Network engineers often find that a switch has only pluggable SFP ports, while the equipment beside it has ordinary copper cable. They need a 1000BASE-T copper SFP module: a pluggable unit that turns one SFP port into an RJ45 port. It is put in and taken out by hand, without tools, with the switch running and other modules close on both sides. It must not be possible to unlatch it while a cable is fitted. It is a mid-priced product, bought in quantity; cost matters, but a module that sticks in its port costs the user more.

All sizes are in mm.

| Subject | Target or limit |
|---|---|
| Yearly volume | 300,000 |
| Host cage, inside | 14.0 x 8.95; module 47.5 from stop to rear |
| Host connector | card edge 9.2 x 1.0, 20 pads at 0.8, middle 2.75 above the shell's underside, end 3.2 inside the rear; last 10.4 open below, 11.9 wide |
| Cage's latch hole | post 2.65 wide, 2.6 long, 0.65 deep; holding face 45.0 from the rear |
| RJ45 plug | opening 11.9 x 6.8, 8.1 high over the plug's latch; 8 contacts at 1.02, at least 1 N each |
| Outside the cage, latched | at most 25 deep and 15 tall; ports stand 14.25 apart |
| Mass | at most 25 g |
| Hold in the cage | 90 N |
| Hold on the plug | 50 N |
| Release | one finger, at most 10 N, against the cage's 22 N ejector spring |
| Pull to draw it out | 25 N |
| Power, case temperature | at most 1.5 W; 0 to 70 °C |
| Isolation, cable to shell | 1500 V |
| Shielding | shell touches the cage's roof and both sides |

**Design reasoning**

I measure x from the jack's face towards the rear and z up from the lowest face of the part outside the cage.

**What has to stay outside**

The plug settles the layout. With its latch it needs 8.1 mm of height. A floor and a roof of 0.8 make that 9.7, and the cage is 8.95 high inside. So the jack can't go into the cage. It sits in a taller nose, and only the electronics go in. The nose is 13.2 tall, which leaves room under the jack for a latch mechanism.

Width is as tight. The nose is 13.65 wide at its base and the opening takes 11.9, so each wall is 0.7 to 0.8. A bought jack with its own housing would need a second pair of walls there. I therefore let the shell be the jack's housing and put only an insert with eight contacts inside it.

The shell needs board ledges, bail lugs, plug catches, latch seats and a heat path. Folded sheet would need extra pieces for most of these. Two zinc die castings, plated with copper and nickel, carry them all, and 300,000 a year pays for the dies. Walls beside the board are about 0.7 to 0.8, with 0.6 degrees of draft. At its widest in the cage the shell is 13.61 by 8.55.

I could carry the lid forward over the nose and drop the board in, but then the catches that hold the plug would sit on the lid, and every pull on the cable would load its joint. I keep the nose whole and slide the finished board in through the jack's mouth, 1.0 above its seat, then lower it onto two locators 0.8 high. The magnetics are 3.2 tall, so on the way in their top is at z = 9.35, under a ceiling of 9.60. This costs roof: the neck behind the nose is only about 0.7 thick.

**Letting go of the cage**

Neighbouring noses almost touch, so fingers can't grip the sides. A press tab under the nose could free the latch, but would give nothing to pull by and would still work with the cable in. A bail in front does all three jobs. It frames the plug, and its two turned-in grips hang just above the plug's body. A fitted plug blocks their way down. With the cable out, the bail swings 90 degrees forward and becomes the handle.

The post is 20 mm behind the face, so a rocker under the jack links it to the bail. The bail's lip presses the toe down 1.5. With the pivot at x = 11, the lip ends 13.4 ahead of it and the post's face is 9 behind, so the post rises 1.5 x 9 / 13.4 = 1.0. It needs 0.65. With the pivot at x = 15 it would rise only 1.5 x 5 / 17.4 = 0.43 and stay caught.

With 22 N on the post and friction of 0.5, lifting it takes 11 x 9 / 13.4 = 7.4 N at the toe. The cam's edge starts 2.1 ahead of the bail's axis and the grips are 10.3 above it, so the finger feels about 1.5 N of that. The snap that keeps the bail shut dominates instead: a dimple in each arm passes a 0.2 ridge on a horn of the nose, at an estimated 7 N.

The rocker is zinc too. A 90 N pull goes from the post to two stubs of 1.4 diameter. Each takes 45 N about 0.55 from its root: 45 x 0.55 / 0.269 = 92 MPa, where die-cast zinc yields at a little over 200. The post's middle is 0.38 above the pivot, so a pull doesn't draw it in. It doesn't draw it further out either: that would take friction below 0.38 / 9 = 0.04, and I reckon with 0.5. A 0.2 plate of 301 spring steel closes the stubs' seats from below, and its leaf pushes the toe back up after a release. The stubs have 0.15 of play above and the paddle 0.1 a side, because plated castings that pinch would leave the post stuck inside. With the leaf alone, that play would let the post rest only 0.5 to 0.6 out, and a pull would leave it there. So a pad of very soft silicone, 2 x 3 and 2.0 thick, sits under the board 3.5 behind the pivot. The latched rocker squeezes it by 0.3, and its 0.5 N or so holds the stubs down on the plate. In a release it is squeezed by 0.7 and adds about 1.6 x 3.5 / 13.4 = 0.4 N at the toe, or 0.1 N at the finger.

The bail is 0.5 stainless 420, formed soft and then hardened, since its arms must spring and its bends have an inside radius of only 0.75. It turns on two headed steel pins, knurled and pressed into drilled lugs, with an acetal collar under each head.

**Jack, isolation and heat**

Each contact is a hairpin of 0.4 phosphor bronze, gold-plated over nickel, soldered to the board and gripped by the insert. The insert goes through the reflow oven, so it is moulded in PPS with 40% glass. Its floor keeps 0.8 of plastic between the contacts and the shell. My rule for 1500 V is 0.5 of solid or 1.5 of air on the cable's side.

The board is 1.0 FR4 in six layers. The PHY chip gives off 0.9 W of the module's typical 1.05 W. A filled silicone pad, 7.5 square and squeezed from 2.0 to 1.6, carries it to a pedestal in the lid: 0.0016 / (3 x 0.0000563) = 9.5 K/W, or about 9 K. The cage and the host's air take it from there.

For shielding, an outer clip would use up the 0.2 of play on each side and offer an edge to the cage's mouth. I stake a 0.1 spring inside the lid instead, with four arched fingers that come out through windows. The price is strength: at the side windows only 3.3 mm of wall height is left below the opening.

**Buying and building**

The PHY, the magnetics and three thread-forming screws are bought. Bail, spring plate and EMI spring come from progressive dies, the contacts from a reel and a multi-slide, the pins from a header, and insert and collars from injection moulds. Label and both pads are die-cut.

Contacts are pressed into the insert from the front, the insert is set on the populated board, and all is reflowed. That unit enters the body. The thermal pad follows, then the lid with its spring, hooked under the rear bar and held by one M1.6 screw from below. Then come bail, collars and pins, the rocker's pad, which is stuck to the board from below through the rocker's channel, rocker, spring plate with two M1.4 screws, and label.

**Check against the brief**

- Volume: met; every process suits 300,000 a year.
- Cage: met. The section is 13.61 x 8.55 at most in 14.0 x 8.95, and 47.5 from stop to rear.
- Host connector: met. The card is 9.2 x 1.0, its middle 2.75 up and its end 3.2 inside the rear; the opening is 10.4 long and 11.9 wide. The 20 pads belong to the board's artwork and are to be checked there, as is their stagger, which plugging into a running switch needs.
- Latch post: size and place met, 2.65 x 2.6 x 0.65, its face 45.0 from the rear. That it stands fully out at rest is met by a sum: the rocker's pad presses 19.1 behind the bail's lip and the leaf lifts 6.9 behind it, so the leaf would need 0.5 x 19.1 / 6.9 = 1.4 N to raise the stubs, and it only just touches the latched toe. The pad's force is an estimate and silicone takes some set in the heat, so the post's reach stays to be tested, also after weeks at 70 °C.
- Jack opening and pitch: met, 11.9 x 6.8, 8.1 high over the plug's latch, with eight contacts at 1.02. Contact force: to be tested; I estimate 1.0 to 1.6 N. The low end has no margin on the 1 N asked, so the springs' stress and their set in the heat are to be worked out before release.
- Outside the cage: met, 22.6 deep (limit 25), 13.2 tall (15) and 13.8 wide over the pin heads, with ports 14.25 apart.
- Mass: met, about 22 g of the 25 allowed.
- 90 N in the cage: met by the sum above.
- 50 N on the plug: met. Two catches 2.0 deep and about 0.73 thick take 25 N each: 25 x 0.56 / 0.487 = 29 MPa, against the same yield of 200.
- Release: to be tested. Unloaded, the post goes 0.35 past flush; with 22 N on it I expect about 0.18. Finger force is estimated at 7 + 1.5 + 0.1 = 8.6 N, for snap, post and pad together.
- No release with a cable in: met, by the grips. They hang 0.1 above the plug's opening and would have to sink more than 2 before the post is free.
- 25 N pull: to be tested. The crossbar sees about 12.5 x 3.15 / 0.075 = 525 MPa beside the yoke, well inside hardened 420, which yields above 1200 when tempered low.
- Power: typical 1.05 W, at most an estimated 1.2 W; to be tested, as is the PHY's temperature, which I expect near 95 °C in a hot host. The chip bought must be rated for that, and for a case at 0 °C.
- 1500 V: to be tested on every module.
- Shielding: met. Free fingers stand 0.30 past the cage's roof and 0.35 past its sides, and still 0.15 with the shell pushed to the other side.
- Cost: not costed; quotes for castings and bought parts are needed.

Three weak spots remain. A sideways load of about 35 N at the plug's rear should start to yield the shell at the finger windows, so heavy cables want support. This stays open: the buyer must name a side load, and if it is higher, the windows' lower edges must be raised. The contacts work close to their elastic limit, and their force must be measured on first samples. An open bail forced past its stops should bend its ears at about 20 N across the grips. The 25 N pull is straight and doesn't press on the stops, so no target is missed; samples must show whether the ears need to be stronger.

design.py (build123d, millimetres) builds the pieces and their assembly, and ends with product, the parts list, where each made piece names the folder of its shop programs. Its other words: bodies: what moves as one, the first standing still; joins: how the copies of a body hold; joints: a tree, each at 0 in the pose drawn; holds_by: the pair that keeps a setting, or hand, or load; flexible: thin and springy; stops: copies that meet at the end of a range; followers: pushed along until they touch; springs: their two ends; order: each copy with the way it comes from, and how far; show: about six seconds of the product at work; stands: false if it is held, hung or bolted down; mounted: what a wall, door or bench holds; set: formed after fitting; part_of: the larger machine; yearly: how many are made in a year; spec: the ratings, loads, sizes and flows of such a product; turn: leaves its place by turning; tools: tool points with their payload.

FILE: design.py
"""Copper SFP module, 1000BASE-T. x runs from the jack's face to the card edge, z = 0 is the nose's underside."""
from math import radians, tan

from build123d import *


CUT = Mode.SUBTRACT
ON_BASE, FROM_FRONT = (Align.CENTER, Align.MIN), (Align.MIN, Align.CENTER)
STANDING = (Align.CENTER, Align.CENTER, Align.MIN)
DRAFT = 0.6
LEAN = tan(radians(DRAFT))

# Faces of the SFP MSA (INF-8074)
LENGTH, SFP_W, SFP_H = 65, 13.55, 8.55
BELLY = 1.9
TOP = BELLY + SFP_H
STOP_X = LENGTH - 47.5
OPEN_X, OPEN_W = LENGTH - 10.4, 11.9
POST_X, POST_L, POST_W, POST_H = LENGTH - 45, 2.6, 2.65, 0.65
CARD_T, CARD_W, CARD_END = 1, 9.2, LENGTH - 3.2
CARD_Z = BELLY + 2.25  # the card's lower face, which puts its middle in the host connector's slot
CARD_TOP = CARD_Z + CARD_T

# Faces of the RJ45 jack (IEC 60603-7)
JACK_W, JACK_H, JACK_Z = 11.9, 6.8, 4.3
LATCH_W, LATCH_H, TAB_W = 6.3, 8.1, 4.06
CATCH_X, PLUG_ROOM, PLUG_NOSE_ROOM = 2, 6.1, 8.35
PLUG_X = CATCH_X + PLUG_ROOM
CONTACT_Y = [1.02 * (i - 3.5) for i in range(8)]

# Body
NOSE_H, NOSE_L, CHIN_L = 13.2, 14.5, 14
WINDOW_X, WINDOW_W, WINDOW_H = 5.6, 6.9, 1.2
NECK_X, NECK_Z, LID_X = 15.9, 10.3, 17.7
STEP_X, STEP_W, STEP_H = 32.7, 0.1, 0.1
SEAM_Z, RAMP_X, RAMP_Z, SEAM_END_Z = 9.1, 60.7, 8.8, 8.3
BAR_X, BAR_Z, BAR_TOP = 64.2, 8.5, 9.4
SCOOP_R, SCOOP_DEPTH, SCOOP_Z, LEAD_IN = 10, 0.3, 5.7, 1.1
WALL, EDGE_R, CAST_R, GAP, PLAY = 0.8, 0.4, 0.3, 0.05, 0.1
HORN_L, HORN_W, HORN_H, HORN_R, HORN_Y, HORN_Z = 2.6, 2.5, 1.4, 0.5, 4.65, 12.2
RIDGE_H, RIDGE_RAMP, RIDGE_W = 0.2, 0.3, 0.6
PIVOT_X, PIVOT_Z, LUG_R, LUG_Y, LUG_W = -3, 1.9, 1.5, 5.4, 1.1
SLOT_X, SLOT_L, SLOT_W = 25.7, 6.5, 2.4
TAB_L, KEY_W, KEY_X = 8.3, 2.6, 16.5
FLOOR_X, FLOOR_Z, FLOOR_W = 23.5, 2.55, 10
SILL_Z, SILL_W, SILL_X, DIP_X, DIP_Z = 2.85, 9.6, 8, 3, 1
MOUTH_Z, NECK_WALL = 3.55, 0.6  # the magnetics pass under the neck's roof on their way in
RAIL_W, TIE_Z, TIE_END, HEEL_STOP_W, HEEL_STOP_Z = 10.4, 2.3, 11.6, 1.2, 0.75
KEEL = [(0, 0), (CHIN_L, 0), (CHIN_L + 0.3, BELLY), (LENGTH - LEAD_IN, BELLY), (LENGTH, BELLY + LEAD_IN)]

# Lid, label, chip and pad
LABEL_X, LABEL_L, LABEL_W, LABEL_R, LABEL_T, LABEL_PLAY = 45.1, 29.2, 11.2, 1, 0.1, 0.15
LID_UNDER, HOOK_X, HOOK_Z, REAR_WALL, TRACK_ROOM = 9.6, 64.8, 7.8, 1, 0.2
SCREW_X, SCREW_D, SCREW_L, SCREW_HEAD, BOSS_D, SEAT_D = 31.7, 1.6, 6, 3, 3.4, 4
SINK = (SCREW_HEAD - SCREW_D) / 2
SCREW_Z = BELLY + 0.5  # the countersink is recessed, so that the screw grips 2 d of the lid
PILOT_D, PILOT_DEPTH, PLATE_PILOT_D = 1.52, 4, 1.28  # cored holes in which the screws form 60% of a thread
CRUSH_W, CRUSH_H = 0.25, 0.14
PHY_X, PHY_W, PHY_H, PEDESTAL_W, PEDESTAL_R = 39.5, 9, 0.9, 9.6, 1.2
MAGNETICS_X, MAGNETICS_L, MAGNETICS_W, MAGNETICS_H = 23, 9.4, 9.2, 3.2
PAD_W, PAD_T, PAD_R, PAD_SQUEEZE, PAD_RIM, PAD_PLAY = 7.5, 2, 0.5, 0.4, 0.8, 0.2

# Bail, about its pivot
BAIL_T, BAIL_R, BAIL_W, SWING = 0.5, 0.75, 13.4, 90
BAIL_FRONT, BAIL_REAR, BAIL_SEAT = -1.4, 2.1, 1.6
BAIL_WAIST = -0.1  # leaves room for the grip's bend
BAIL_TOP, GRIP_H, GRIP_Y = NOSE_H - PIVOT_Z, 2, 3.8
LIP_X, LIP_W, CAM_W, CAM_Z, RELIEF = -2.1, 8.4, 4.4, -0.6, 0.6
YOKE_X, YOKE_W, ARCH_W, ARCH_Z = 2.7, 6.6, 5, -0.4
EAR_Y, EAR_R, EAR_HOLE, HEEL, HEEL_R = 4.7, 1.05, 1.1, 1.85, 1.5
DIMPLE_X, DIMPLE_D, DIMPLE_H = 1.2, 0.5, 0.3
COLLAR_D, COLLAR_T, COLLAR_HOLE, COLLAR_SINK, COLLAR_EDGE = 3.8, 0.9, 1.3, 0.25, 0.55
COLLAR_Y = LUG_Y + LUG_W / 2
PIN_HEAD, PIN_HEAD_H, PIN_EDGE, PIN_Y = 2, 0.3, 0.15, COLLAR_Y + COLLAR_T - COLLAR_SINK
PIN_HOLE, KNURL_D, PIN_D, PIN_L = 1, 1.08, 0.98, 2.7
KNURL_L = PIN_Y - COLLAR_Y + LUG_W - PIN_EDGE

# Latch rocker and the plate under it
ROCKER_X, ROCKER_Z, ROCKER_W, ROCKER_TILT = 11, 1.2, 4.4, 6.9
ROCKER_TOE, ROCKER_TIP, PADDLE_X, PADDLE_W, END_PLAY = PIVOT_X + LIP_X, POST_X + POST_L, 16.3, 7.2, 0.3
TOE_T, CRANK_X, ARM_X, ARM_Z, ARM_T = 0.7, -1.5, 6.1, 0.75, 1.3
KNEE_X, KNEE_T, TIP_T, FLANK = 17.3, 0.95, 0.85, 0.3
STUB_D, STUB_SPAN, STUB_PLAY = 1.4, 6.4, 0.15
ROCKER_PAD_X, ROCKER_PAD_L, ROCKER_PAD_W, ROCKER_PAD_T, ROCKER_PAD_R = 14.5, 2, 3, 2, 0.3
PLATE_T, PLATE_Z, PLATE_W, PLATE_FRONT, PLATE_REAR, PLATE_R, PLATE_PLAY = 0.2, 0.3, 11.6, 9.5, 13.4, 0.8, 0.2
LEAF_W, LEAF_SLIT, LEAF_ROOT, LEAF_TIP = 3.2, 0.6, 12.2, 2.3
LEAF_PATH = [(LEAF_SLIT, -6, 6), (1.8, 6.5, 6), (6.2, 0, 0)]  # straight, then a bend's angle and inside radius
PLATE_SCREW_Y, PLATE_SCREW_D, PLATE_SCREW_L, PLATE_SCREW_HEAD = 4.5, 1.4, 2, 2.4

# EMI spring, and the lid's studs that hold it
EMI_T, EMI_R, EMI_W, EMI_FRONT, EMI_REAR, EMI_HOLE = 0.1, 0.4, 11.6, 29.2, 34.3, 3.8
STUD_X, STUD_Y, STUD_D, STUD_HEAD, STUD_HEAD_H = 30.7, 3.4, 1, 1.7, 0.3
FINGER_W, FINGER_Y, FINGER_Z = 2, 2.3, TOP - 4.1
FINGER_PATH = [(0.2, 47, 0.8), (0.2, -94, 3.5), (0.3, 0, 0)]

# Jack insert, contacts and board; for 1500 V, all on the cable's side keeps 1.5 of air or 0.5 of solid from the shell
CONTACT_T, CONTACT_W, CONTACT_R, HAIRPIN_W, WAIST_X, WAIST_L = 0.4, 0.45, 0.8, 0.65, 4.5, 0.3
TAIL_X, TAIL_L, BARB_X, BARB_L, BARB_LAND, BARB_W = 12.7, 1.5, 10.2, 0.6, 0.3, 0.58
RUN_L, RUN_DIP, KINK, KINK_R, SPRING_L = 8.6, 21.5, 25, 1.2, 4.8
# The kink keeps the spring under the plug's body; a blade meets it with 1.0 to 1.6 N
CONTACT_PATH = [(TAIL_L, RUN_DIP, CONTACT_R), (RUN_L, -180 - RUN_DIP, CONTACT_R), (1.3, KINK, KINK_R), (SPRING_L, 0, 0)]
BOARD_X, BOARD_W, TONGUE_X, BEVEL, BOARD_HOLE = 11.2, 11.4, 55, 0.3, 1.8
PEG_X, LOCATOR_X, PEG_Y, PEG_D, PEG_H, FOOT_W, FOOT_T = 12.5, 21.5, 5.3, 1, 0.8, 1.5, 1.2
INSERT_X, INSERT_W, COMB_W, COMB_END, COMB_Z, BRIDGE_Z, BRIDGE_T = 0.1, 9.4, 11.6, 9.4, 9.5, 6.4, 1
GROOVE_Z, GROOVE_W, GROOVE_END, RIB_Z, COMB_GAP, TAIL_HOLE_W = 1.85, 0.7, 9.9, 2.3, 0.58, 0.5
INSERT_SOLE = [(INSERT_X, DIP_Z + GAP), (DIP_X, DIP_Z + GAP), *[(x, SILL_Z + x * LEAN) for x in (SILL_X, BOARD_X)]]


def across(points, width, mode=Mode.ADD, y=0):
    """Extrudes a side view (x, z) to both sides of y."""
    with BuildSketch(Plane.XZ.offset(-y)) as view:
        Polygon(*points, align=None)
    extrude(view.sketch, width / 2, both=True, mode=mode)


def block(x0, x1, width, z0, z1, mode=Mode.ADD, y=0):
    across([(x0, z0), (x1, z0), (x1, z1), (x0, z1)], width, mode, y)


def plan(half):
    """A view from above, from its half outline (x, y)."""
    with BuildSketch() as view:
        Polygon(*[(x, -y) for x, y in half], *half[::-1], align=None)
    return view.sketch


def rocker_plan(side=0, end=0):
    """The arm widens to a paddle, which carries the pull on the post; with play, this is the rocker's channel."""
    arm, paddle = ROCKER_W / 2 + side, PADDLE_W / 2 + side
    return plan([(ROCKER_TOE, arm), (CHIN_L + END_PLAY - end, arm), (PADDLE_X - end, paddle), (POST_X + 1 + end, paddle),
                 (ROCKER_TIP + end, POST_W / 2 + side)])


def jack_room(mode):
    """Drafted pockets for plug, board, plug's latch and insert; their sizes hold at the plug's stop."""
    grow = 2 * PLUG_X * LEAN
    for width, z0, z1, depth in ((JACK_W, MOUTH_Z, JACK_Z + JACK_H, CHIN_L),
                                 (JACK_W, CARD_Z - 2 * GAP, NECK_Z - NECK_WALL, STOP_X),
                                 (LATCH_W, JACK_Z, JACK_Z + LATCH_H, NOSE_L - WALL),
                                 (SILL_W, SILL_Z + grow / 2, CARD_TOP, STOP_X)):
        with BuildSketch(Plane.YZ) as mouth, Locations((0, (z0 + z1) / 2)):
            RectangleRounded(width + grow, z1 - z0 + grow, CAST_R)
        extrude(mouth.sketch, depth, taper=DRAFT, mode=mode)
    # The sill dips toward the mouth, under the contacts' hairpins
    across([(0, DIP_Z), (DIP_X, DIP_Z), INSERT_SOLE[2], (SILL_X, CARD_Z), (0, CARD_Z)], SILL_W, mode)


def strip(plane, start, heading, path, t):
    """The section of a bent strip, from its middle line: each step is a straight, a bend's angle and its inside radius."""
    with BuildSketch(plane) as section:
        with BuildLine():
            for straight, angle, radius in path:
                if straight:
                    start = PolarLine(start, straight, heading) @ 1
                if angle:
                    start = JernArc(start, Vector(1, 0).rotate(Axis.Z, heading), radius + t / 2, angle) @ 1
                heading += angle
        trace(line_width=t)
    return section.sketch


def shell_outline():
    """Trims a casting to the shell's drafted sides, which step in behind the EMI fingers."""
    with BuildPart() as outline:
        for x0, x1, width in ((0, STEP_X, SFP_W + STEP_W), (STEP_X, LENGTH, SFP_W)):
            with BuildSketch(Plane.YZ.offset(x0)):
                Trapezoid(width, NOSE_H, 90 - DRAFT, align=ON_BASE)
            extrude(amount=x1 - x0)
    add(outline.part, mode=Mode.INTERSECT)


def side_tab(gap):
    """Side view of the lid's tab over a side finger."""
    root, tip, z = TAB_L / 2 - gap, SLOT_L / 2 - gap, FINGER_Z + FINGER_W / 2 + PLAY
    return [(SLOT_X - root, SEAM_Z), (SLOT_X - tip, z), (SLOT_X + tip, z), (SLOT_X + root, SEAM_Z)]


def make_body():
    with BuildPart() as body:
        # Nose, shank and rear bar
        across([*KEEL, (LENGTH, BAR_TOP), (BAR_X, BAR_TOP), (BAR_X, SEAM_END_Z), (RAMP_X, SEAM_Z), (STOP_X, SEAM_Z),
                (STOP_X, NECK_Z), (NECK_X, NECK_Z), (NOSE_L, NOSE_H), (0, NOSE_H)], 2 * SFP_W)
        shell_outline()
        fillet(body.edges().filter_by(Axis.X).group_by(Axis.Z)[-1], EDGE_R)
        fillet(body.edges().filter_by(Axis.Y).filter_by_position(Axis.Z, BAR_TOP, BAR_TOP), CAST_R)
        with Locations((LENGTH + SCOOP_R - SCOOP_DEPTH, 0, SCOOP_Z)):
            Cylinder(SCOOP_R, 2 * SFP_W, rotation=(90, 0, 0), mode=CUT)
        # Trough with ledges for the board, open underneath for the host's connector
        with BuildSketch(Plane.YZ.offset(STOP_X)):
            with Locations((0, CARD_Z)):
                Trapezoid(OPEN_W + 2 * NOSE_H * LEAN, NOSE_H, 90 + DRAFT, align=ON_BASE)
        extrude(amount=BAR_X - STOP_X, mode=CUT)
        with BuildSketch(Plane.YZ.offset(FLOOR_X)) as floor, Locations((0, CARD_Z)):
            Trapezoid(FLOOR_W, CARD_Z - FLOOR_Z, 93, align=(Align.CENTER, Align.MAX))
            fillet(floor.vertices().group_by(Axis.Y)[0], CAST_R)
        extrude(amount=OPEN_X - WALL - FLOOR_X, mode=CUT)
        block(OPEN_X - WALL, OPEN_X, CARD_W, CARD_Z - TRACK_ROOM, CARD_Z, CUT)
        for s in (-1, 1):  # ribs that centre the card edge, and locators in the board's notches
            block(OPEN_X - WALL, OPEN_X, WALL, CARD_Z, CARD_TOP - 2 * PLAY, y=s * (BOARD_W / 2 + PLAY + WALL / 2))
            with BuildSketch(Plane.XY.offset(CARD_Z)), Locations((LOCATOR_X, s * (PEG_Y + PEG_D / 4))):
                SlotCenterToCenter(PEG_D / 2, PEG_D, rotation=90)
            extrude(amount=PEG_H)
        block(OPEN_X, BAR_X, OPEN_W, 0, CARD_Z, CUT)
        block(BAR_X, LENGTH, OPEN_W, 0, BAR_Z, CUT)
        # RJ45 jack; the roof's slot and window leave the two catches for the plug's latch
        jack_room(CUT)
        block(0, CATCH_X, TAB_W, JACK_Z, NOSE_H, CUT)
        with BuildSketch(Plane.YZ.offset(CATCH_X)), Locations((0, NOSE_H)):
            Trapezoid(WINDOW_W, WINDOW_H, 105, align=(Align.CENTER, Align.MAX))
        extrude(amount=WINDOW_X - CATCH_X, mode=CUT)
        # Seats of the lid's key and tabs, and the windows of the side fingers
        block(KEY_X, STOP_X, KEY_W + 2 * PLAY, SEAM_Z, NECK_Z, CUT)
        across(side_tab(0), 2 * SFP_W, CUT)
        block(SLOT_X - SLOT_L / 2, SLOT_X + SLOT_L / 2, 2 * SFP_W, FINGER_Z - FINGER_W / 2 - PLAY - GAP, SEAM_Z, CUT)
        # Rails that stop against the cage, the rocker's channel with a tie across it, its seats, and the plate's recess
        block(PLATE_REAR, STOP_X, RAIL_W, 0, BELLY)
        extrude(rocker_plan(PLAY, END_PLAY), CARD_Z, mode=CUT)
        across([(SILL_X, TIE_Z), (TIE_END, TIE_Z), (TIE_END, SILL_Z + TIE_END * LEAN), INSERT_SOLE[2]], ROCKER_W + 2 * WALL)
        block(PLATE_FRONT - PLATE_PLAY, PLATE_REAR + PLATE_PLAY, PLATE_W + 2 * PLATE_PLAY, 0, PLATE_Z + PLATE_T, CUT)
        with BuildSketch(Plane.XZ), Locations((ROCKER_X, 0)):
            SlotOverall(2 * (ROCKER_Z + STUB_D / 2 + STUB_PLAY), STUB_D + 2 * PLAY, rotation=90)
        extrude(amount=STUB_SPAN / 2 + PLAY, both=True, mode=CUT)
        with Locations((ROCKER_X, 0)), GridLocations(0, 2 * PLATE_SCREW_Y, 1, 2):
            Cylinder(PLATE_PILOT_D / 2, 2 * CARD_Z, mode=CUT)
        # Boss under the board, countersunk for the lid's screw
        with Locations((SCREW_X, 0, BELLY)):
            Cone(SEAT_D / 2 + CAST_R, SEAT_D / 2, CARD_Z - BELLY, align=STANDING)
        with Locations(Plane((SCREW_X, 0, SCREW_Z), z_dir=(0, 0, -1))):
            CounterSinkHole(BOARD_HOLE / 2, SCREW_HEAD / 2 + GAP, CARD_Z - BELLY, 90)
        # The bail's lugs, the stops for its crossbar and its heels, and the horns that its arms snap over
        for s in (-1, 1):
            with BuildSketch(Plane.XZ.offset(s * LUG_Y)), Locations((PIVOT_X, PIVOT_Z)):
                Circle(LUG_R)
                Rectangle(-PIVOT_X, 2 * LUG_R, align=FROM_FRONT)
                Circle(PIN_HOLE / 2, mode=CUT)
            extrude(amount=LUG_W / 2, both=True)
            block(PIVOT_X + EAR_R, 0, LUG_W, 0, PIVOT_Z + BAIL_SEAT, y=s * LUG_Y)
            block(PIVOT_X + EAR_R, 0, HEEL_STOP_W, 0, HEEL_STOP_Z, y=s * EAR_Y)
            with BuildSketch(Plane.XZ.offset(s * HORN_Y)) as horn, Locations((-HORN_L / 2, HORN_Z)):
                Rectangle(HORN_L, HORN_H)
                fillet(horn.vertices().group_by(Axis.X)[0], HORN_R)
            extrude(amount=HORN_W / 2, both=True)
            # Ridge just ahead of the arm's dimple, which takes about 7 N at the grips to pass
            with BuildSketch(Plane.XY.offset(HORN_Z)), Locations((PIVOT_X + DIMPLE_X - DIMPLE_D / 2, s * (HORN_Y + HORN_W / 2))):
                Polygon((0, 0), (-RIDGE_RAMP, s * RIDGE_H), (GAP - 2 * RIDGE_RAMP, 0), align=None)
            extrude(amount=RIDGE_W / 2, dir=(0, 0, 1), both=True)
    return body.part

def make_lid(staked=True):
    deck, end, hollow_end, inner = TOP - STEP_H, BAR_X - 2 * GAP, RAMP_X - 0.3, OPEN_W - 2 * PLAY
    pad_top, ceiling = CARD_TOP + PHY_H + PAD_T - PAD_SQUEEZE, Plane.XY.offset(LID_UNDER)
    boss_end = Plane((SCREW_X, 0, CARD_TOP + PLAY))
    with BuildPart() as lid:
        # Deck with flanges, ramp, side tabs and key
        across([(LID_X, SEAM_Z), *side_tab(2 * GAP), (RAMP_X, SEAM_Z), (end, SEAM_END_Z + GAP), (end, RAMP_Z),
                (RAMP_X, deck), (STEP_X, deck), (STEP_X, TOP), (LID_X, TOP)], 2 * SFP_W)
        shell_outline()
        fillet(lid.edges().filter_by(Axis.X).filter_by_position(Axis.Z, deck - GAP, TOP), CAST_R)
        block(LID_X + WALL, hollow_end, OPEN_W + 2 * GAP, 0, LID_UNDER, CUT)
        block(KEY_X + 2 * GAP, LID_X + WALL, KEY_W, LID_UNDER, NECK_Z)
        # Tongue that hooks under the body's rear bar
        across([(hollow_end, LID_UNDER), (hollow_end, SEAM_Z), (end - 0.3, HOOK_Z), (HOOK_X, HOOK_Z), (HOOK_X, BAR_Z - GAP),
                (end, BAR_Z - GAP), (end, RAMP_Z - 2 * GAP)], inner)
        # Screw boss and rear wall, which clear the thickest board, and heat pedestal
        with BuildSketch(ceiling):
            with Locations((SCREW_X, 0)):
                Circle(BOSS_D / 2)
            with Locations((OPEN_X - REAR_WALL / 2, 0)):
                Rectangle(REAR_WALL, inner)
        extrude(amount=CARD_TOP + PLAY - LID_UNDER, taper=1.5)
        with BuildSketch(ceiling), Locations((PHY_X, 0)):
            RectangleRounded(PEDESTAL_W, PEDESTAL_W, PEDESTAL_R)
        extrude(amount=pad_top - PAD_RIM - LID_UNDER, taper=3)
        roots = (lid.faces() | ceiling).filter_by_position(Axis.Z, LID_UNDER, LID_UNDER).sort_by(SortBy.AREA)[-1].inner_wires()
        fillet([edge for wire in roots for edge in wire.edges() if edge.center().X < OPEN_X - 2 * REAR_WALL], CAST_R)
        # Pad's seat, relief over the board's tracks, and cored screw hole
        with BuildSketch(Plane.XY.offset(pad_top)), Locations((PHY_X, 0)):
            RectangleRounded(PAD_W + 2 * PAD_PLAY, PAD_W + 2 * PAD_PLAY, PAD_R)
        extrude(amount=-PAD_RIM, mode=CUT)
        block(OPEN_X - REAR_WALL, OPEN_X, 2 * PEG_Y, CARD_TOP, CARD_TOP + TRACK_ROOM, CUT)
        with BuildSketch(boss_end):
            Circle(PILOT_D / 2)
        extrude(amount=PILOT_DEPTH, taper=DRAFT, mode=CUT)
        with Locations(boss_end):
            Cone(PILOT_D / 2 + PLAY, 0, PILOT_D / 2 + PLAY, align=STANDING, mode=CUT)
        # Ribs on the boss, which the screw crushes to the board's thickness
        with BuildSketch(boss_end), PolarLocations((PILOT_D + BOSS_D) / 4, 3):
            Rectangle(2 * CRUSH_W, CRUSH_W)
        extrude(amount=-CRUSH_H)
        # Studs, staked over the EMI spring beside its fingers' roots
        head_d, head_h = (STUD_HEAD, STUD_HEAD_H) if staked else (STUD_D, STUD_HEAD_H * (STUD_HEAD / STUD_D) ** 2)
        for d, z, height in ((STUD_D, LID_UNDER, EMI_T), (head_d, LID_UNDER - EMI_T, head_h)):
            with Locations((STUD_X, 0, z - height)), GridLocations(0, 2 * STUD_Y, 1, 2):
                Cylinder(d / 2, height, align=STANDING)
        # Windows of the top fingers, and the label's seat
        with BuildSketch(Plane.XY.offset(SEAM_Z)), Locations((SLOT_X, 0)), GridLocations(0, 2 * FINGER_Y, 1, 2):
            Rectangle(SLOT_L, SLOT_W)
        with BuildSketch(Plane.XY.offset(deck - LABEL_T)), Locations((LABEL_X, 0)):
            RectangleRounded(LABEL_L + 2 * LABEL_PLAY, LABEL_W + 2 * LABEL_PLAY, LABEL_R)
        extrude(amount=TOP - SEAM_Z, mode=CUT)
    return lid.part

def make_bail():
    t, r = BAIL_T, BAIL_R
    bend, knee, grip_z = r + t, BAIL_SEAT - r, BAIL_TOP - GRIP_H
    with BuildPart() as bail:
        # Half the crossbar and one arm, trimmed to the arm's side view
        arm = [(BAIL_W / 2 - bend, 90, r), (BAIL_TOP - BAIL_SEAT - bend, 0, 0)]
        extrude(strip(Plane.YZ, (0, BAIL_SEAT + t / 2), 0, arm, t), 3, both=True)
        across([(BAIL_FRONT, 0), (BAIL_REAR, 0), (BAIL_REAR, BAIL_TOP), (BAIL_WAIST, BAIL_TOP), (BAIL_WAIST, grip_z),
                (BAIL_FRONT, BAIL_SEAT + bend)], 2 * BAIL_W, Mode.INTERSECT)
        # Grip tab, turned in beside the plug's latch
        grip = [(BAIL_WAIST - BAIL_FRONT - bend, 90, r), (BAIL_W / 2 - bend - GRIP_Y, 0, 0)]
        extrude(strip(Plane.XY.offset(grip_z), (BAIL_WAIST, BAIL_W / 2 - t / 2), 180, grip, t), GRIP_H, dir=(0, 0, 1))
        # Lip in front and yoke behind, bent down between reliefs
        for way, face, width, foot in ((-1, LIP_X, LIP_W, CAM_Z), (1, YOKE_X, YOKE_W, -EAR_R)):
            root = face - way * (bend + t / 2)
            block(root, face, width + 2 * RELIEF, 0, BAIL_SEAT + t, CUT)
            flange = [(t / 2, -90 * way, r), (knee - foot, 0, 0)]
            extrude(strip(Plane.XZ, (root, BAIL_SEAT + t / 2), 90 - 90 * way, flange, t), width / 2, dir=(0, 1, 0))
        # The lip narrows to the cam's edge
        with BuildSketch(Plane.YZ.offset(LIP_X)):
            Polygon((CAM_W / 2, CAM_Z), (LIP_W / 2, CAM_Z), (LIP_W / 2, BAIL_SEAT - bend), align=None)
        extrude(amount=t, mode=CUT)
        # The yoke arches over the rocker's toe
        block(YOKE_X - t, YOKE_X, ARCH_W, -EAR_R, ARCH_Z, CUT)
        # Ear on the yoke, with the pivot hole and the heel that ends the swing
        corner = [(EAR_Y - bend - YOKE_W / 2, 90, r)]
        extrude(strip(Plane.XY.offset(-EAR_R), (YOKE_X - t / 2, YOKE_W / 2), 90, corner, t), knee + EAR_R, dir=(0, 0, 1))
        with BuildSketch(Plane.XZ.offset(-EAR_Y)) as ear:
            Polygon((YOKE_X - bend, -EAR_R), (YOKE_X - bend, knee), (0, EAR_R), (-HEEL, EAR_R), (-HEEL, -EAR_R), align=None)
            fillet(ear.vertices().sort_by_distance((-HEEL, EAR_R))[0], HEEL_R)
            Circle(EAR_HOLE / 2, mode=CUT)
        extrude(amount=t)
        # Dimple that snaps behind the ridge on the body's horn; the punch leaves a pit outside
        for y, mode in ((BAIL_W / 2 - t, Mode.ADD), (BAIL_W / 2, CUT)):
            with Locations(Plane.XZ.offset(-y)), Locations((DIMPLE_X, HORN_Z - PIVOT_Z)):
                Cone(DIMPLE_D / 2 + DIMPLE_H, DIMPLE_D / 2, DIMPLE_H, align=STANDING, mode=mode)
        mirror(about=Plane.XZ)
    return bail.part


def make_pin():
    """Head, knurled shank that is pressed into the lug, and the plain tip that the bail turns on."""
    with BuildPart() as pin:
        Cylinder(PIN_HEAD / 2, PIN_HEAD_H, align=STANDING)
        for d, length in ((KNURL_D, KNURL_L), (PIN_D, PIN_L)):
            Cylinder(d / 2, length, align=(Align.CENTER, Align.CENTER, Align.MAX))
        fillet(pin.edges().sort_by(Axis.Z)[-1], PIN_EDGE)
        chamfer(pin.edges().sort_by(Axis.Z)[0], PIN_EDGE)
        with Locations((0, 0, -KNURL_L)):
            Cone(PIN_D / 2, KNURL_D / 2, PIN_EDGE, align=(Align.CENTER, Align.CENTER, Align.MAX))
    return pin.part


def make_collar():
    with BuildPart() as collar:
        Cylinder(COLLAR_D / 2, COLLAR_T, align=STANDING)
        chamfer(collar.edges().sort_by(Axis.Z)[0], COLLAR_EDGE)  # clears the bend of the bail's arm
        with Locations((0, 0, COLLAR_T)):
            CounterBoreHole(COLLAR_HOLE / 2, PIN_HEAD / 2 + PLAY, COLLAR_SINK)
    return collar.part


def make_rocker():
    # Seesaw under the nose: the bail presses its toe down and so lifts the post out of the cage
    cam_z, arm_top = PIVOT_Z + CAM_Z, ARM_Z + ARM_T
    with BuildPart() as rocker:
        # Toe that is cranked from the bail's cam under the insert, deep arm, and paddle that lies flush with the shell's underside
        toe = [(ROCKER_TOE, cam_z), (CRANK_X, cam_z), (0, DIP_Z), (DIP_X, DIP_Z)]
        across([*[(x, z - TOE_T) for x, z in toe], (ARM_X, ARM_Z), (CHIN_L, ARM_Z), (KNEE_X, BELLY), (ROCKER_TIP, BELLY),
                (ROCKER_TIP, BELLY + TIP_T), (KNEE_X, BELLY + KNEE_T), (TIE_END, arm_top), (ARM_X, arm_top), *toe[::-1]], PADDLE_W)
        extrude(rocker_plan(), CARD_Z, mode=Mode.INTERSECT)
        # Stubs that stand on the plate, with room between them for its leaf
        with Locations((ROCKER_X, 0, ROCKER_Z)):
            Cylinder(STUB_D / 2, STUB_SPAN, rotation=(90, 0, 0))
        block(PLATE_FRONT, PLATE_REAR, LEAF_W + LEAF_SLIT, 0, ARM_Z, CUT)
        # SFP latch post: a square face to hold, a ramp to ride over the cage's tongue, and flanks that find its hole
        foot = BELLY - POST_H
        with BuildSketch(Plane.XY.offset(BELLY)):
            add(plan([(POST_X, POST_W / 2), (ROCKER_TIP, 0.2)]))
        extrude(amount=-POST_H)
        across([(POST_X + 1, foot), (ROCKER_TIP, foot), (ROCKER_TIP, BELLY)], POST_W, CUT)
        with BuildSketch(Plane.YZ.offset(POST_X)), Locations((0, foot)), GridLocations(POST_W, 0, 2, 1):
            RegularPolygon(FLANK, 4)
        extrude(amount=POST_L, mode=CUT)
    return rocker.part


def make_latch_plate():
    # Carries the rocker's stubs right beside its screws, and its leaf presses the toe up
    with BuildPart() as plate:
        with BuildSketch():
            with Locations((PLATE_FRONT, 0)):
                RectangleRounded(PLATE_REAR - PLATE_FRONT, PLATE_W, PLATE_R, align=FROM_FRONT)
            with Locations((LEAF_ROOT, 0)):
                RectangleRounded(LEAF_ROOT, LEAF_W + 2 * LEAF_SLIT, LEAF_SLIT / 2, align=(Align.MAX, Align.CENTER), mode=CUT)
            with Locations((ROCKER_X, 0)), GridLocations(0, 2 * PLATE_SCREW_Y, 1, 2):
                Circle(PLATE_SCREW_D / 2 + GAP, mode=CUT)
        extrude(amount=PLATE_T)
        leaf = [(straight, -angle, radius) for straight, angle, radius in LEAF_PATH]
        extrude(strip(Plane.XZ, (LEAF_ROOT, PLATE_T / 2), 180, leaf, PLATE_T), LEAF_W / 2, both=True)
    return plate.part


def make_emi_spring():
    """z = 0 is the face that lies against the lid."""
    t, bend = EMI_T, EMI_R + EMI_T
    finger = [(s, -a, r) for s, a, r in FINGER_PATH]
    with BuildPart() as spring:
        band = [(EMI_W / 2 - bend, -90, EMI_R), (LID_UNDER - FINGER_Z + FINGER_W / 2 - bend, 0, 0)]
        extrude(strip(Plane.YZ.offset(EMI_FRONT), (0, -t / 2), 0, band, t), EMI_REAR - EMI_FRONT, dir=(1, 0, 0))
        extrude(strip(Plane.XZ.offset(-FINGER_Y), (EMI_FRONT, -t / 2), 180, finger, t), FINGER_W / 2, both=True)
        extrude(strip(Plane.XY.offset(FINGER_Z - LID_UNDER), (EMI_FRONT, EMI_W / 2 - t / 2), 180, finger, t), FINGER_W / 2, both=True)
        mirror(about=Plane.XZ)
        with Locations((SCREW_X, 0)):
            Hole(EMI_HOLE / 2, 1)
        with Locations((STUD_X, 0)), GridLocations(0, 2 * STUD_Y, 1, 2):
            Hole(STUD_D / 2 + GAP, 1)
    return spring.part


def make_contact():
    """Solder tail, run, hairpin and spring; z = 0 is the underside of the tail."""
    wide, narrow = HAIRPIN_W / 2, CONTACT_W / 2
    with BuildPart() as contact:
        extrude(strip(Plane.XZ, (TAIL_X, CONTACT_T / 2), 180, CONTACT_PATH, CONTACT_T), wide, both=True)
        # Wide where it bends most, narrow in the plug's slot, and barbed where the insert grips it
        extrude(plan([(0, wide), (WAIST_X, wide), (WAIST_X + WAIST_L, narrow), (BARB_X - PLAY, narrow), (BARB_X, BARB_W / 2),
                      (BARB_X + BARB_LAND, BARB_W / 2), (BARB_X + BARB_L, narrow), (TAIL_X, narrow)]),
                NOSE_H, both=True, mode=Mode.INTERSECT)
    return contact.part


def make_insert():
    # The jack's floor and its back wall, which stops the plug, holds the contacts' tips down and grips their runs
    floor, step, tail_top = [(0, GROOVE_Z), (DIP_X - PLAY, GROOVE_Z)], WAIST_X + WAIST_L, CARD_TOP + CONTACT_T
    step_z, end_z = (GROOVE_Z + (CARD_TOP - GROOVE_Z) * (x - floor[1][0]) / (BOARD_X - floor[1][0]) for x in (step, GROOVE_END))
    with BuildPart() as insert:
        across([*INSERT_SOLE, (BOARD_X, JACK_Z), (INSERT_X + BEVEL, JACK_Z), (INSERT_X, JACK_Z - BEVEL)], INSERT_W)
        block(PLUG_X, BOARD_X, COMB_W, JACK_Z, COMB_Z)
        block(PLUG_X, CATCH_X + PLUG_NOSE_ROOM, LATCH_W + 2 * PLAY, BRIDGE_Z + BRIDGE_T, COMB_Z, CUT)  # room for the RJ45 plug's nose
        # A groove and a slot of the comb for each contact, with low ribs between; the plug slides on the two side walls
        for y in CONTACT_Y:
            across([*floor, (GROOVE_END, end_z), (GROOVE_END, tail_top), (COMB_END, tail_top), (COMB_END, BRIDGE_Z), (0, BRIDGE_Z)],
                   COMB_GAP, CUT, y)
            across([*floor, (step, step_z), (step, JACK_Z), (0, JACK_Z)], GROOVE_W, CUT, y)
            across([(GROOVE_END, end_z), (BOARD_X, CARD_TOP), (BOARD_X, tail_top), (GROOVE_END, tail_top)], TAIL_HOLE_W, CUT, y)
        across([(0, RIB_Z), (DIP_X, RIB_Z), (PLUG_X, JACK_Z), (0, JACK_Z)], 2 * CONTACT_Y[-1], CUT)
        # Feet that lie on the board, with pegs in its notches
        for s in (-1, 1):
            block(BOARD_X, PEG_X + PEG_D, FOOT_W, CARD_TOP, CARD_TOP + FOOT_T, y=s * (COMB_W - FOOT_W) / 2)
            with Locations((PEG_X, s * PEG_Y, CARD_TOP - PEG_H)):
                Cylinder(PEG_D / 2, PEG_H, align=STANDING)
    return insert.part


def board_outline():
    with BuildSketch() as outline:
        add(plan([(BOARD_X, BOARD_W / 2), (TONGUE_X, BOARD_W / 2), (TONGUE_X, CARD_W / 2), (CARD_END, CARD_W / 2)]))
        fillet(outline.vertices(), 0.5)
        # Notches for the insert's pegs and the body's locators
        with Locations(*[(x, s * (PEG_Y + PEG_D / 2)) for x in (PEG_X, LOCATOR_X) for s in (-1, 1)]):
            SlotCenterToCenter(PEG_D, PEG_D + 2 * GAP, rotation=90, mode=CUT)
    return outline.sketch


def make_board():
    # The bevelled tongue is the SFP MSA's card edge
    with BuildPart() as board:
        extrude(board_outline(), CARD_T)
        for z, way in ((0, 1), (CARD_T, -1)):
            across([(CARD_END - BEVEL, z), (CARD_END, z), (CARD_END, z + way * BEVEL)], BOARD_W, CUT)
        with Locations((SCREW_X, 0, CARD_T)):
            Hole(BOARD_HOLE / 2)
    return board.part


def make_slab(length, width, thickness, radius):
    with BuildPart() as slab:
        with BuildSketch():
            RectangleRounded(length, width, radius)
        extrude(amount=thickness)
    return slab.part


def make_label():
    return make_slab(LABEL_L, LABEL_W, LABEL_T, LABEL_R)


def make_pad():
    return make_slab(PAD_W, PAD_W, PAD_T, PAD_R)


def make_rocker_pad():
    # Presses the rocker down behind its stubs, so that they stand on the plate and the post comes fully out
    return make_slab(ROCKER_PAD_L, ROCKER_PAD_W, ROCKER_PAD_T, ROCKER_PAD_R)


def make_phy():
    return make_slab(PHY_W, PHY_W, PHY_H, 0.1)


def make_magnetics():
    return make_slab(MAGNETICS_L, MAGNETICS_W, MAGNETICS_H, 0.3)


def make_screw(length, d, head):
    """z = 0 is where head meets shank, and the shank points to -z; head: its outline, (r, z)."""
    with BuildPart() as screw:
        with BuildSketch(Plane.XZ):
            Polygon((0, -length), (d / 2, -length), (d / 2, 0), *head, (0, head[-1][1]), align=None)
        revolve(axis=Axis.Z)
        with Locations((0, 0, head[-1][1])), PolarLocations(0, 2, angular_range=180):
            Box(d, 0.3, head[-1][1], mode=CUT)
    return screw.part


if __name__ == "__main__":
    contact, pin, collar = make_contact(), make_pin(), make_collar()
    lid_screw = make_screw(SCREW_L - SINK, SCREW_D, [(SCREW_HEAD / 2, SINK)])
    plate_screw = make_screw(PLATE_SCREW_L, PLATE_SCREW_D, [(PLATE_SCREW_HEAD / 2, z) for z in (0, PLATE_Z)])
    assembly = Compound(children=[
        Location() * make_body(),  # Body-1
        Location() * make_lid(),  # Lid-1
        Location((PIVOT_X, 0, PIVOT_Z)) * make_bail(),  # Bail-1
        *[Location((PIVOT_X, s * PIN_Y, PIVOT_Z), (-90 * s, 0, 0)) * pin for s in (-1, 1)],  # Pivot pin
        *[Location((PIVOT_X, s * COLLAR_Y, PIVOT_Z), (-90 * s, 0, 0)) * collar for s in (-1, 1)],  # Collar
        Location() * make_rocker(),  # Latch rocker-1
        Location((ROCKER_PAD_X, 0, CARD_Z - ROCKER_PAD_T)) * make_rocker_pad(),  # Rocker pad-1
        Location((0, 0, PLATE_Z)) * make_latch_plate(),  # Latch spring plate-1
        *[Location((ROCKER_X, s * PLATE_SCREW_Y, PLATE_Z), (180, 0, 0)) * plate_screw for s in (-1, 1)],  # Plate screw
        Location((0, 0, LID_UNDER)) * make_emi_spring(),  # EMI spring-1
        Location() * make_insert(),  # Jack insert-1
        *[Location((0, y, CARD_TOP)) * contact for y in CONTACT_Y],  # Contact
        Location((0, 0, CARD_Z)) * make_board(),  # Board-1
        Location((MAGNETICS_X, 0, CARD_TOP)) * make_magnetics(),  # Magnetics-1
        Location((PHY_X, 0, CARD_TOP)) * make_phy(),  # PHY chip-1
        Location((PHY_X, 0, CARD_TOP + PHY_H)) * make_pad(),  # Thermal pad-1
        Location((SCREW_X, 0, SCREW_Z + GAP + SINK), (180, 0, 0)) * lid_screw,  # Lid screw-1
        Location((LABEL_X, 0, TOP - STEP_H - LABEL_T)) * make_label(),  # Label-1
    ])

CONTACTS = [f"Contact-{i + 1}" for i in range(len(CONTACT_Y))]
UP, DOWN = [0, 0, 1], [0, 0, -1]
SPRING_STRIP = {"material": "stainless spring steel 301", "finish": "stainless steel", "flexible": True}

product = {
    "name": "Copper SFP module, 1000BASE-T",
    "yearly": 300000,

    "pieces": {
        "Body": {"folder": "body", "material": "zinc", "finish": "nickel"},
        "Lid": {"folder": "lid", "material": "zinc", "finish": "nickel", "set": True},
        "Bail": {"folder": "bail", "material": "stainless steel 420", "finish": "gold"},
        "Pivot pin": {"folder": "pivot_pin", "material": "cold-heading steel C10C", "finish": "nickel"},
        "Collar": {"folder": "collar", "material": "acetal (POM)", "finish": "black plastic"},
        "Latch rocker": {"folder": "latch_rocker", "material": "zinc", "finish": "nickel"},
        "Latch spring plate": {"folder": "latch_spring_plate", **SPRING_STRIP},
        "EMI spring": {"folder": "emi_spring", **SPRING_STRIP},
        # The insert goes through the reflow oven with the board
        "Jack insert": {"folder": "jack_insert", "material": "PPS-GF40", "finish": "black plastic"},
        "Contact": {"folder": "contact", "material": "phosphor bronze", "finish": "gold", "flexible": True},
        "Board": {"folder": "board", "material": "FR4", "finish": "green plastic"},
        # The pad's silicone is ceramic-filled, about 3 W/mK
        "Thermal pad": {"folder": "thermal_pad", "material": "silicone", "finish": "grey plastic"},
        # Unfilled and very soft, about 10 Shore A
        "Rocker pad": {"folder": "rocker_pad", "material": "silicone", "finish": "grey plastic", "flexible": True},
        "Label": {"folder": "label", "material": "PET", "finish": "white plastic"},
        "PHY chip": {"bought": "1000BASE-T SGMII PHY chip, QFN-64 9 x 9, 0.9 W", "finish": "black plastic", "grams": 0.2},
        "Magnetics": {"bought": "1000BASE-T magnetics, 4 transformers and 4 common-mode chokes, 1500 V, 24 pads",
                      "finish": "black plastic", "grams": 0.7},
        "Lid screw": {"bought": "countersunk thread-forming screw M1.6 x 6", "material": "steel", "finish": "nickel",
                      "threads": [{"male": True, "d": SCREW_D, "pitch": -0.35, "from": [0, 0, 0], "to": [0, 0, SINK - SCREW_L]}]},
        "Plate screw": {"bought": "thin-head thread-forming screw M1.4 x 2", "material": "steel", "finish": "nickel",
                        "threads": [{"male": True, "d": PLATE_SCREW_D, "pitch": -0.3, "from": [0, 0, 0], "to": [0, 0, -PLATE_SCREW_L]}]},
    },
    "bodies": {"frame": ["Body-1"], "bail": ["Bail-1"], "rocker": ["Latch rocker-1"]},
    "joins": [["Pivot pin-1", "Body-1", "press"], ["Pivot pin-2", "Body-1", "press"], ["Label-1", "Lid-1", "glue"],
              ["Lid-1", "EMI spring-1", "stake"], ["Rocker pad-1", "Board-1", "glue"],
              *[[contact, "Jack insert-1", "press"] for contact in CONTACTS],
              *[[part, "Board-1", "solder"] for part in ("PHY chip-1", "Magnetics-1", *CONTACTS)]],
    "joints": [
        {"name": "bail", "type": "hinge", "on": "frame", "moves": "bail", "at": [PIVOT_X, 0, PIVOT_Z], "axis": [0, -1, 0],
         "range": [0, SWING], "holds_by": ["Bail-1", "Body-1"]},
        # The cam tips the rocker by 6.4 degrees, which lifts the post by 1; the board lies just beyond
        {"name": "latch", "type": "hinge", "on": "frame", "moves": "rocker", "at": [ROCKER_X, 0, ROCKER_Z], "axis": [0, -1, 0],
         "range": [0, ROCKER_TILT]}],
    "stops": [{"joint": "bail", "at": at, "between": ["Bail-1", "Body-1"]} for at in (0, SWING)],
    "followers": [{"joint": "latch", "between": ["Latch rocker-1", "Bail-1"], "toward": -1}],
    # Only the plate's leaf springs, its rest is screwed fast; the rocker's pad is squeezed against the board
    "springs": [{"copy": "Latch spring plate-1", "from": ["frame", [LEAF_ROOT, 0, PLATE_Z + PLATE_T]],
                 "to": ["rocker", [LEAF_TIP, 0, DIP_Z - TOE_T]]},
                {"copy": "Rocker pad-1", "from": ["frame", [ROCKER_PAD_X, 0, CARD_Z]],
                 "to": ["rocker", [ROCKER_PAD_X, 0, CARD_Z - ROCKER_PAD_T]]}],
    "order": [
        {"put": ["Body-1"]},
        {"group": "electronics", "steps": [
            {"put": ["Board-1"]},
            {"put": ["PHY chip-1", "Magnetics-1"], "from": UP, "travel": 4},
            {"group": "jack", "steps": [{"put": ["Jack insert-1"]}, {"put": CONTACTS, "from": [-1, 0, 0], "travel": 13}]},
            {"put": ["@jack"], "from": UP, "travel": 6}]},
        {"put": ["@electronics"], "path": [[0, 0, 1], [-70, 0, 0]]},
        {"put": ["Thermal pad-1"], "from": UP, "travel": 8},
        {"group": "cover", "steps": [{"put": ["Lid-1"]}, {"put": ["EMI spring-1"], "from": DOWN, "travel": 8}]},
        {"put": ["@cover"], "turn": {"at": [BAR_X, 0, BAR_Z], "axis": [0, 1, 0], "angle": 10}, "path": [[-1.2, 0, 0.2], [0, 0, 10]]},
        {"put": ["Lid screw-1"], "from": DOWN, "travel": 8},
        {"put": ["Bail-1"], "from": [-1, 0, 0], "travel": 8},
        *[{"put": [f"{name}-{i}"], "from": [0, s, 0], "travel": 5} for i, s in ((1, -1), (2, 1)) for name in ("Collar", "Pivot pin")],
        {"put": ["Rocker pad-1"], "from": DOWN, "travel": 5},
        {"put": ["Latch rocker-1"], "from": DOWN, "travel": 5},
        {"put": ["Latch spring plate-1"], "from": DOWN, "travel": 4},
        {"put": ["Plate screw-1", "Plate screw-2"], "from": DOWN, "travel": 4},
        {"put": ["Label-1"], "from": UP, "travel": 4}],
    "show": [{"move": {"bail": SWING}, "seconds": 2}, {"move": {"bail": SWING}, "seconds": 1}, {"move": {"bail": 0}, "seconds": 2}],
    "stands": False, "mounted": ["Body-1"], "part_of": "network switch",
    "spec": {
        "mates": [["Body-1", "SFP module"], ["Body-1", "RJ45 jack"]],
        "swap": {"pull": [-1, 0, 0], "grip": "Bail-1", "release": "bail", "tools": False},
        "volts": 3.3, "watts": 1.05, "grams": 22,
        "work": [{"drive": "bail", "by": "finger", "out": "latch", "travel": 6}],
        # The cage's hold on the post, the cable's pull on a catch, and the pull along the bail's arms that draws the module
        "loads": [{"on": "Latch rocker-1", "newtons": 90, "way": [1, 0, 0], "at": [POST_X, 0, BELLY - POST_H / 2]},
                  {"on": "Body-1", "newtons": 50, "way": [-1, 0, 0], "at": [CATCH_X, (TAB_W + LATCH_W) / 4, NOSE_H - WALL / 2]},
                  {"on": "Bail-1", "newtons": 12.5, "way": UP, "at": [PIVOT_X, (BAIL_W - BAIL_T) / 2, NOSE_H - GRIP_H]}]},
}
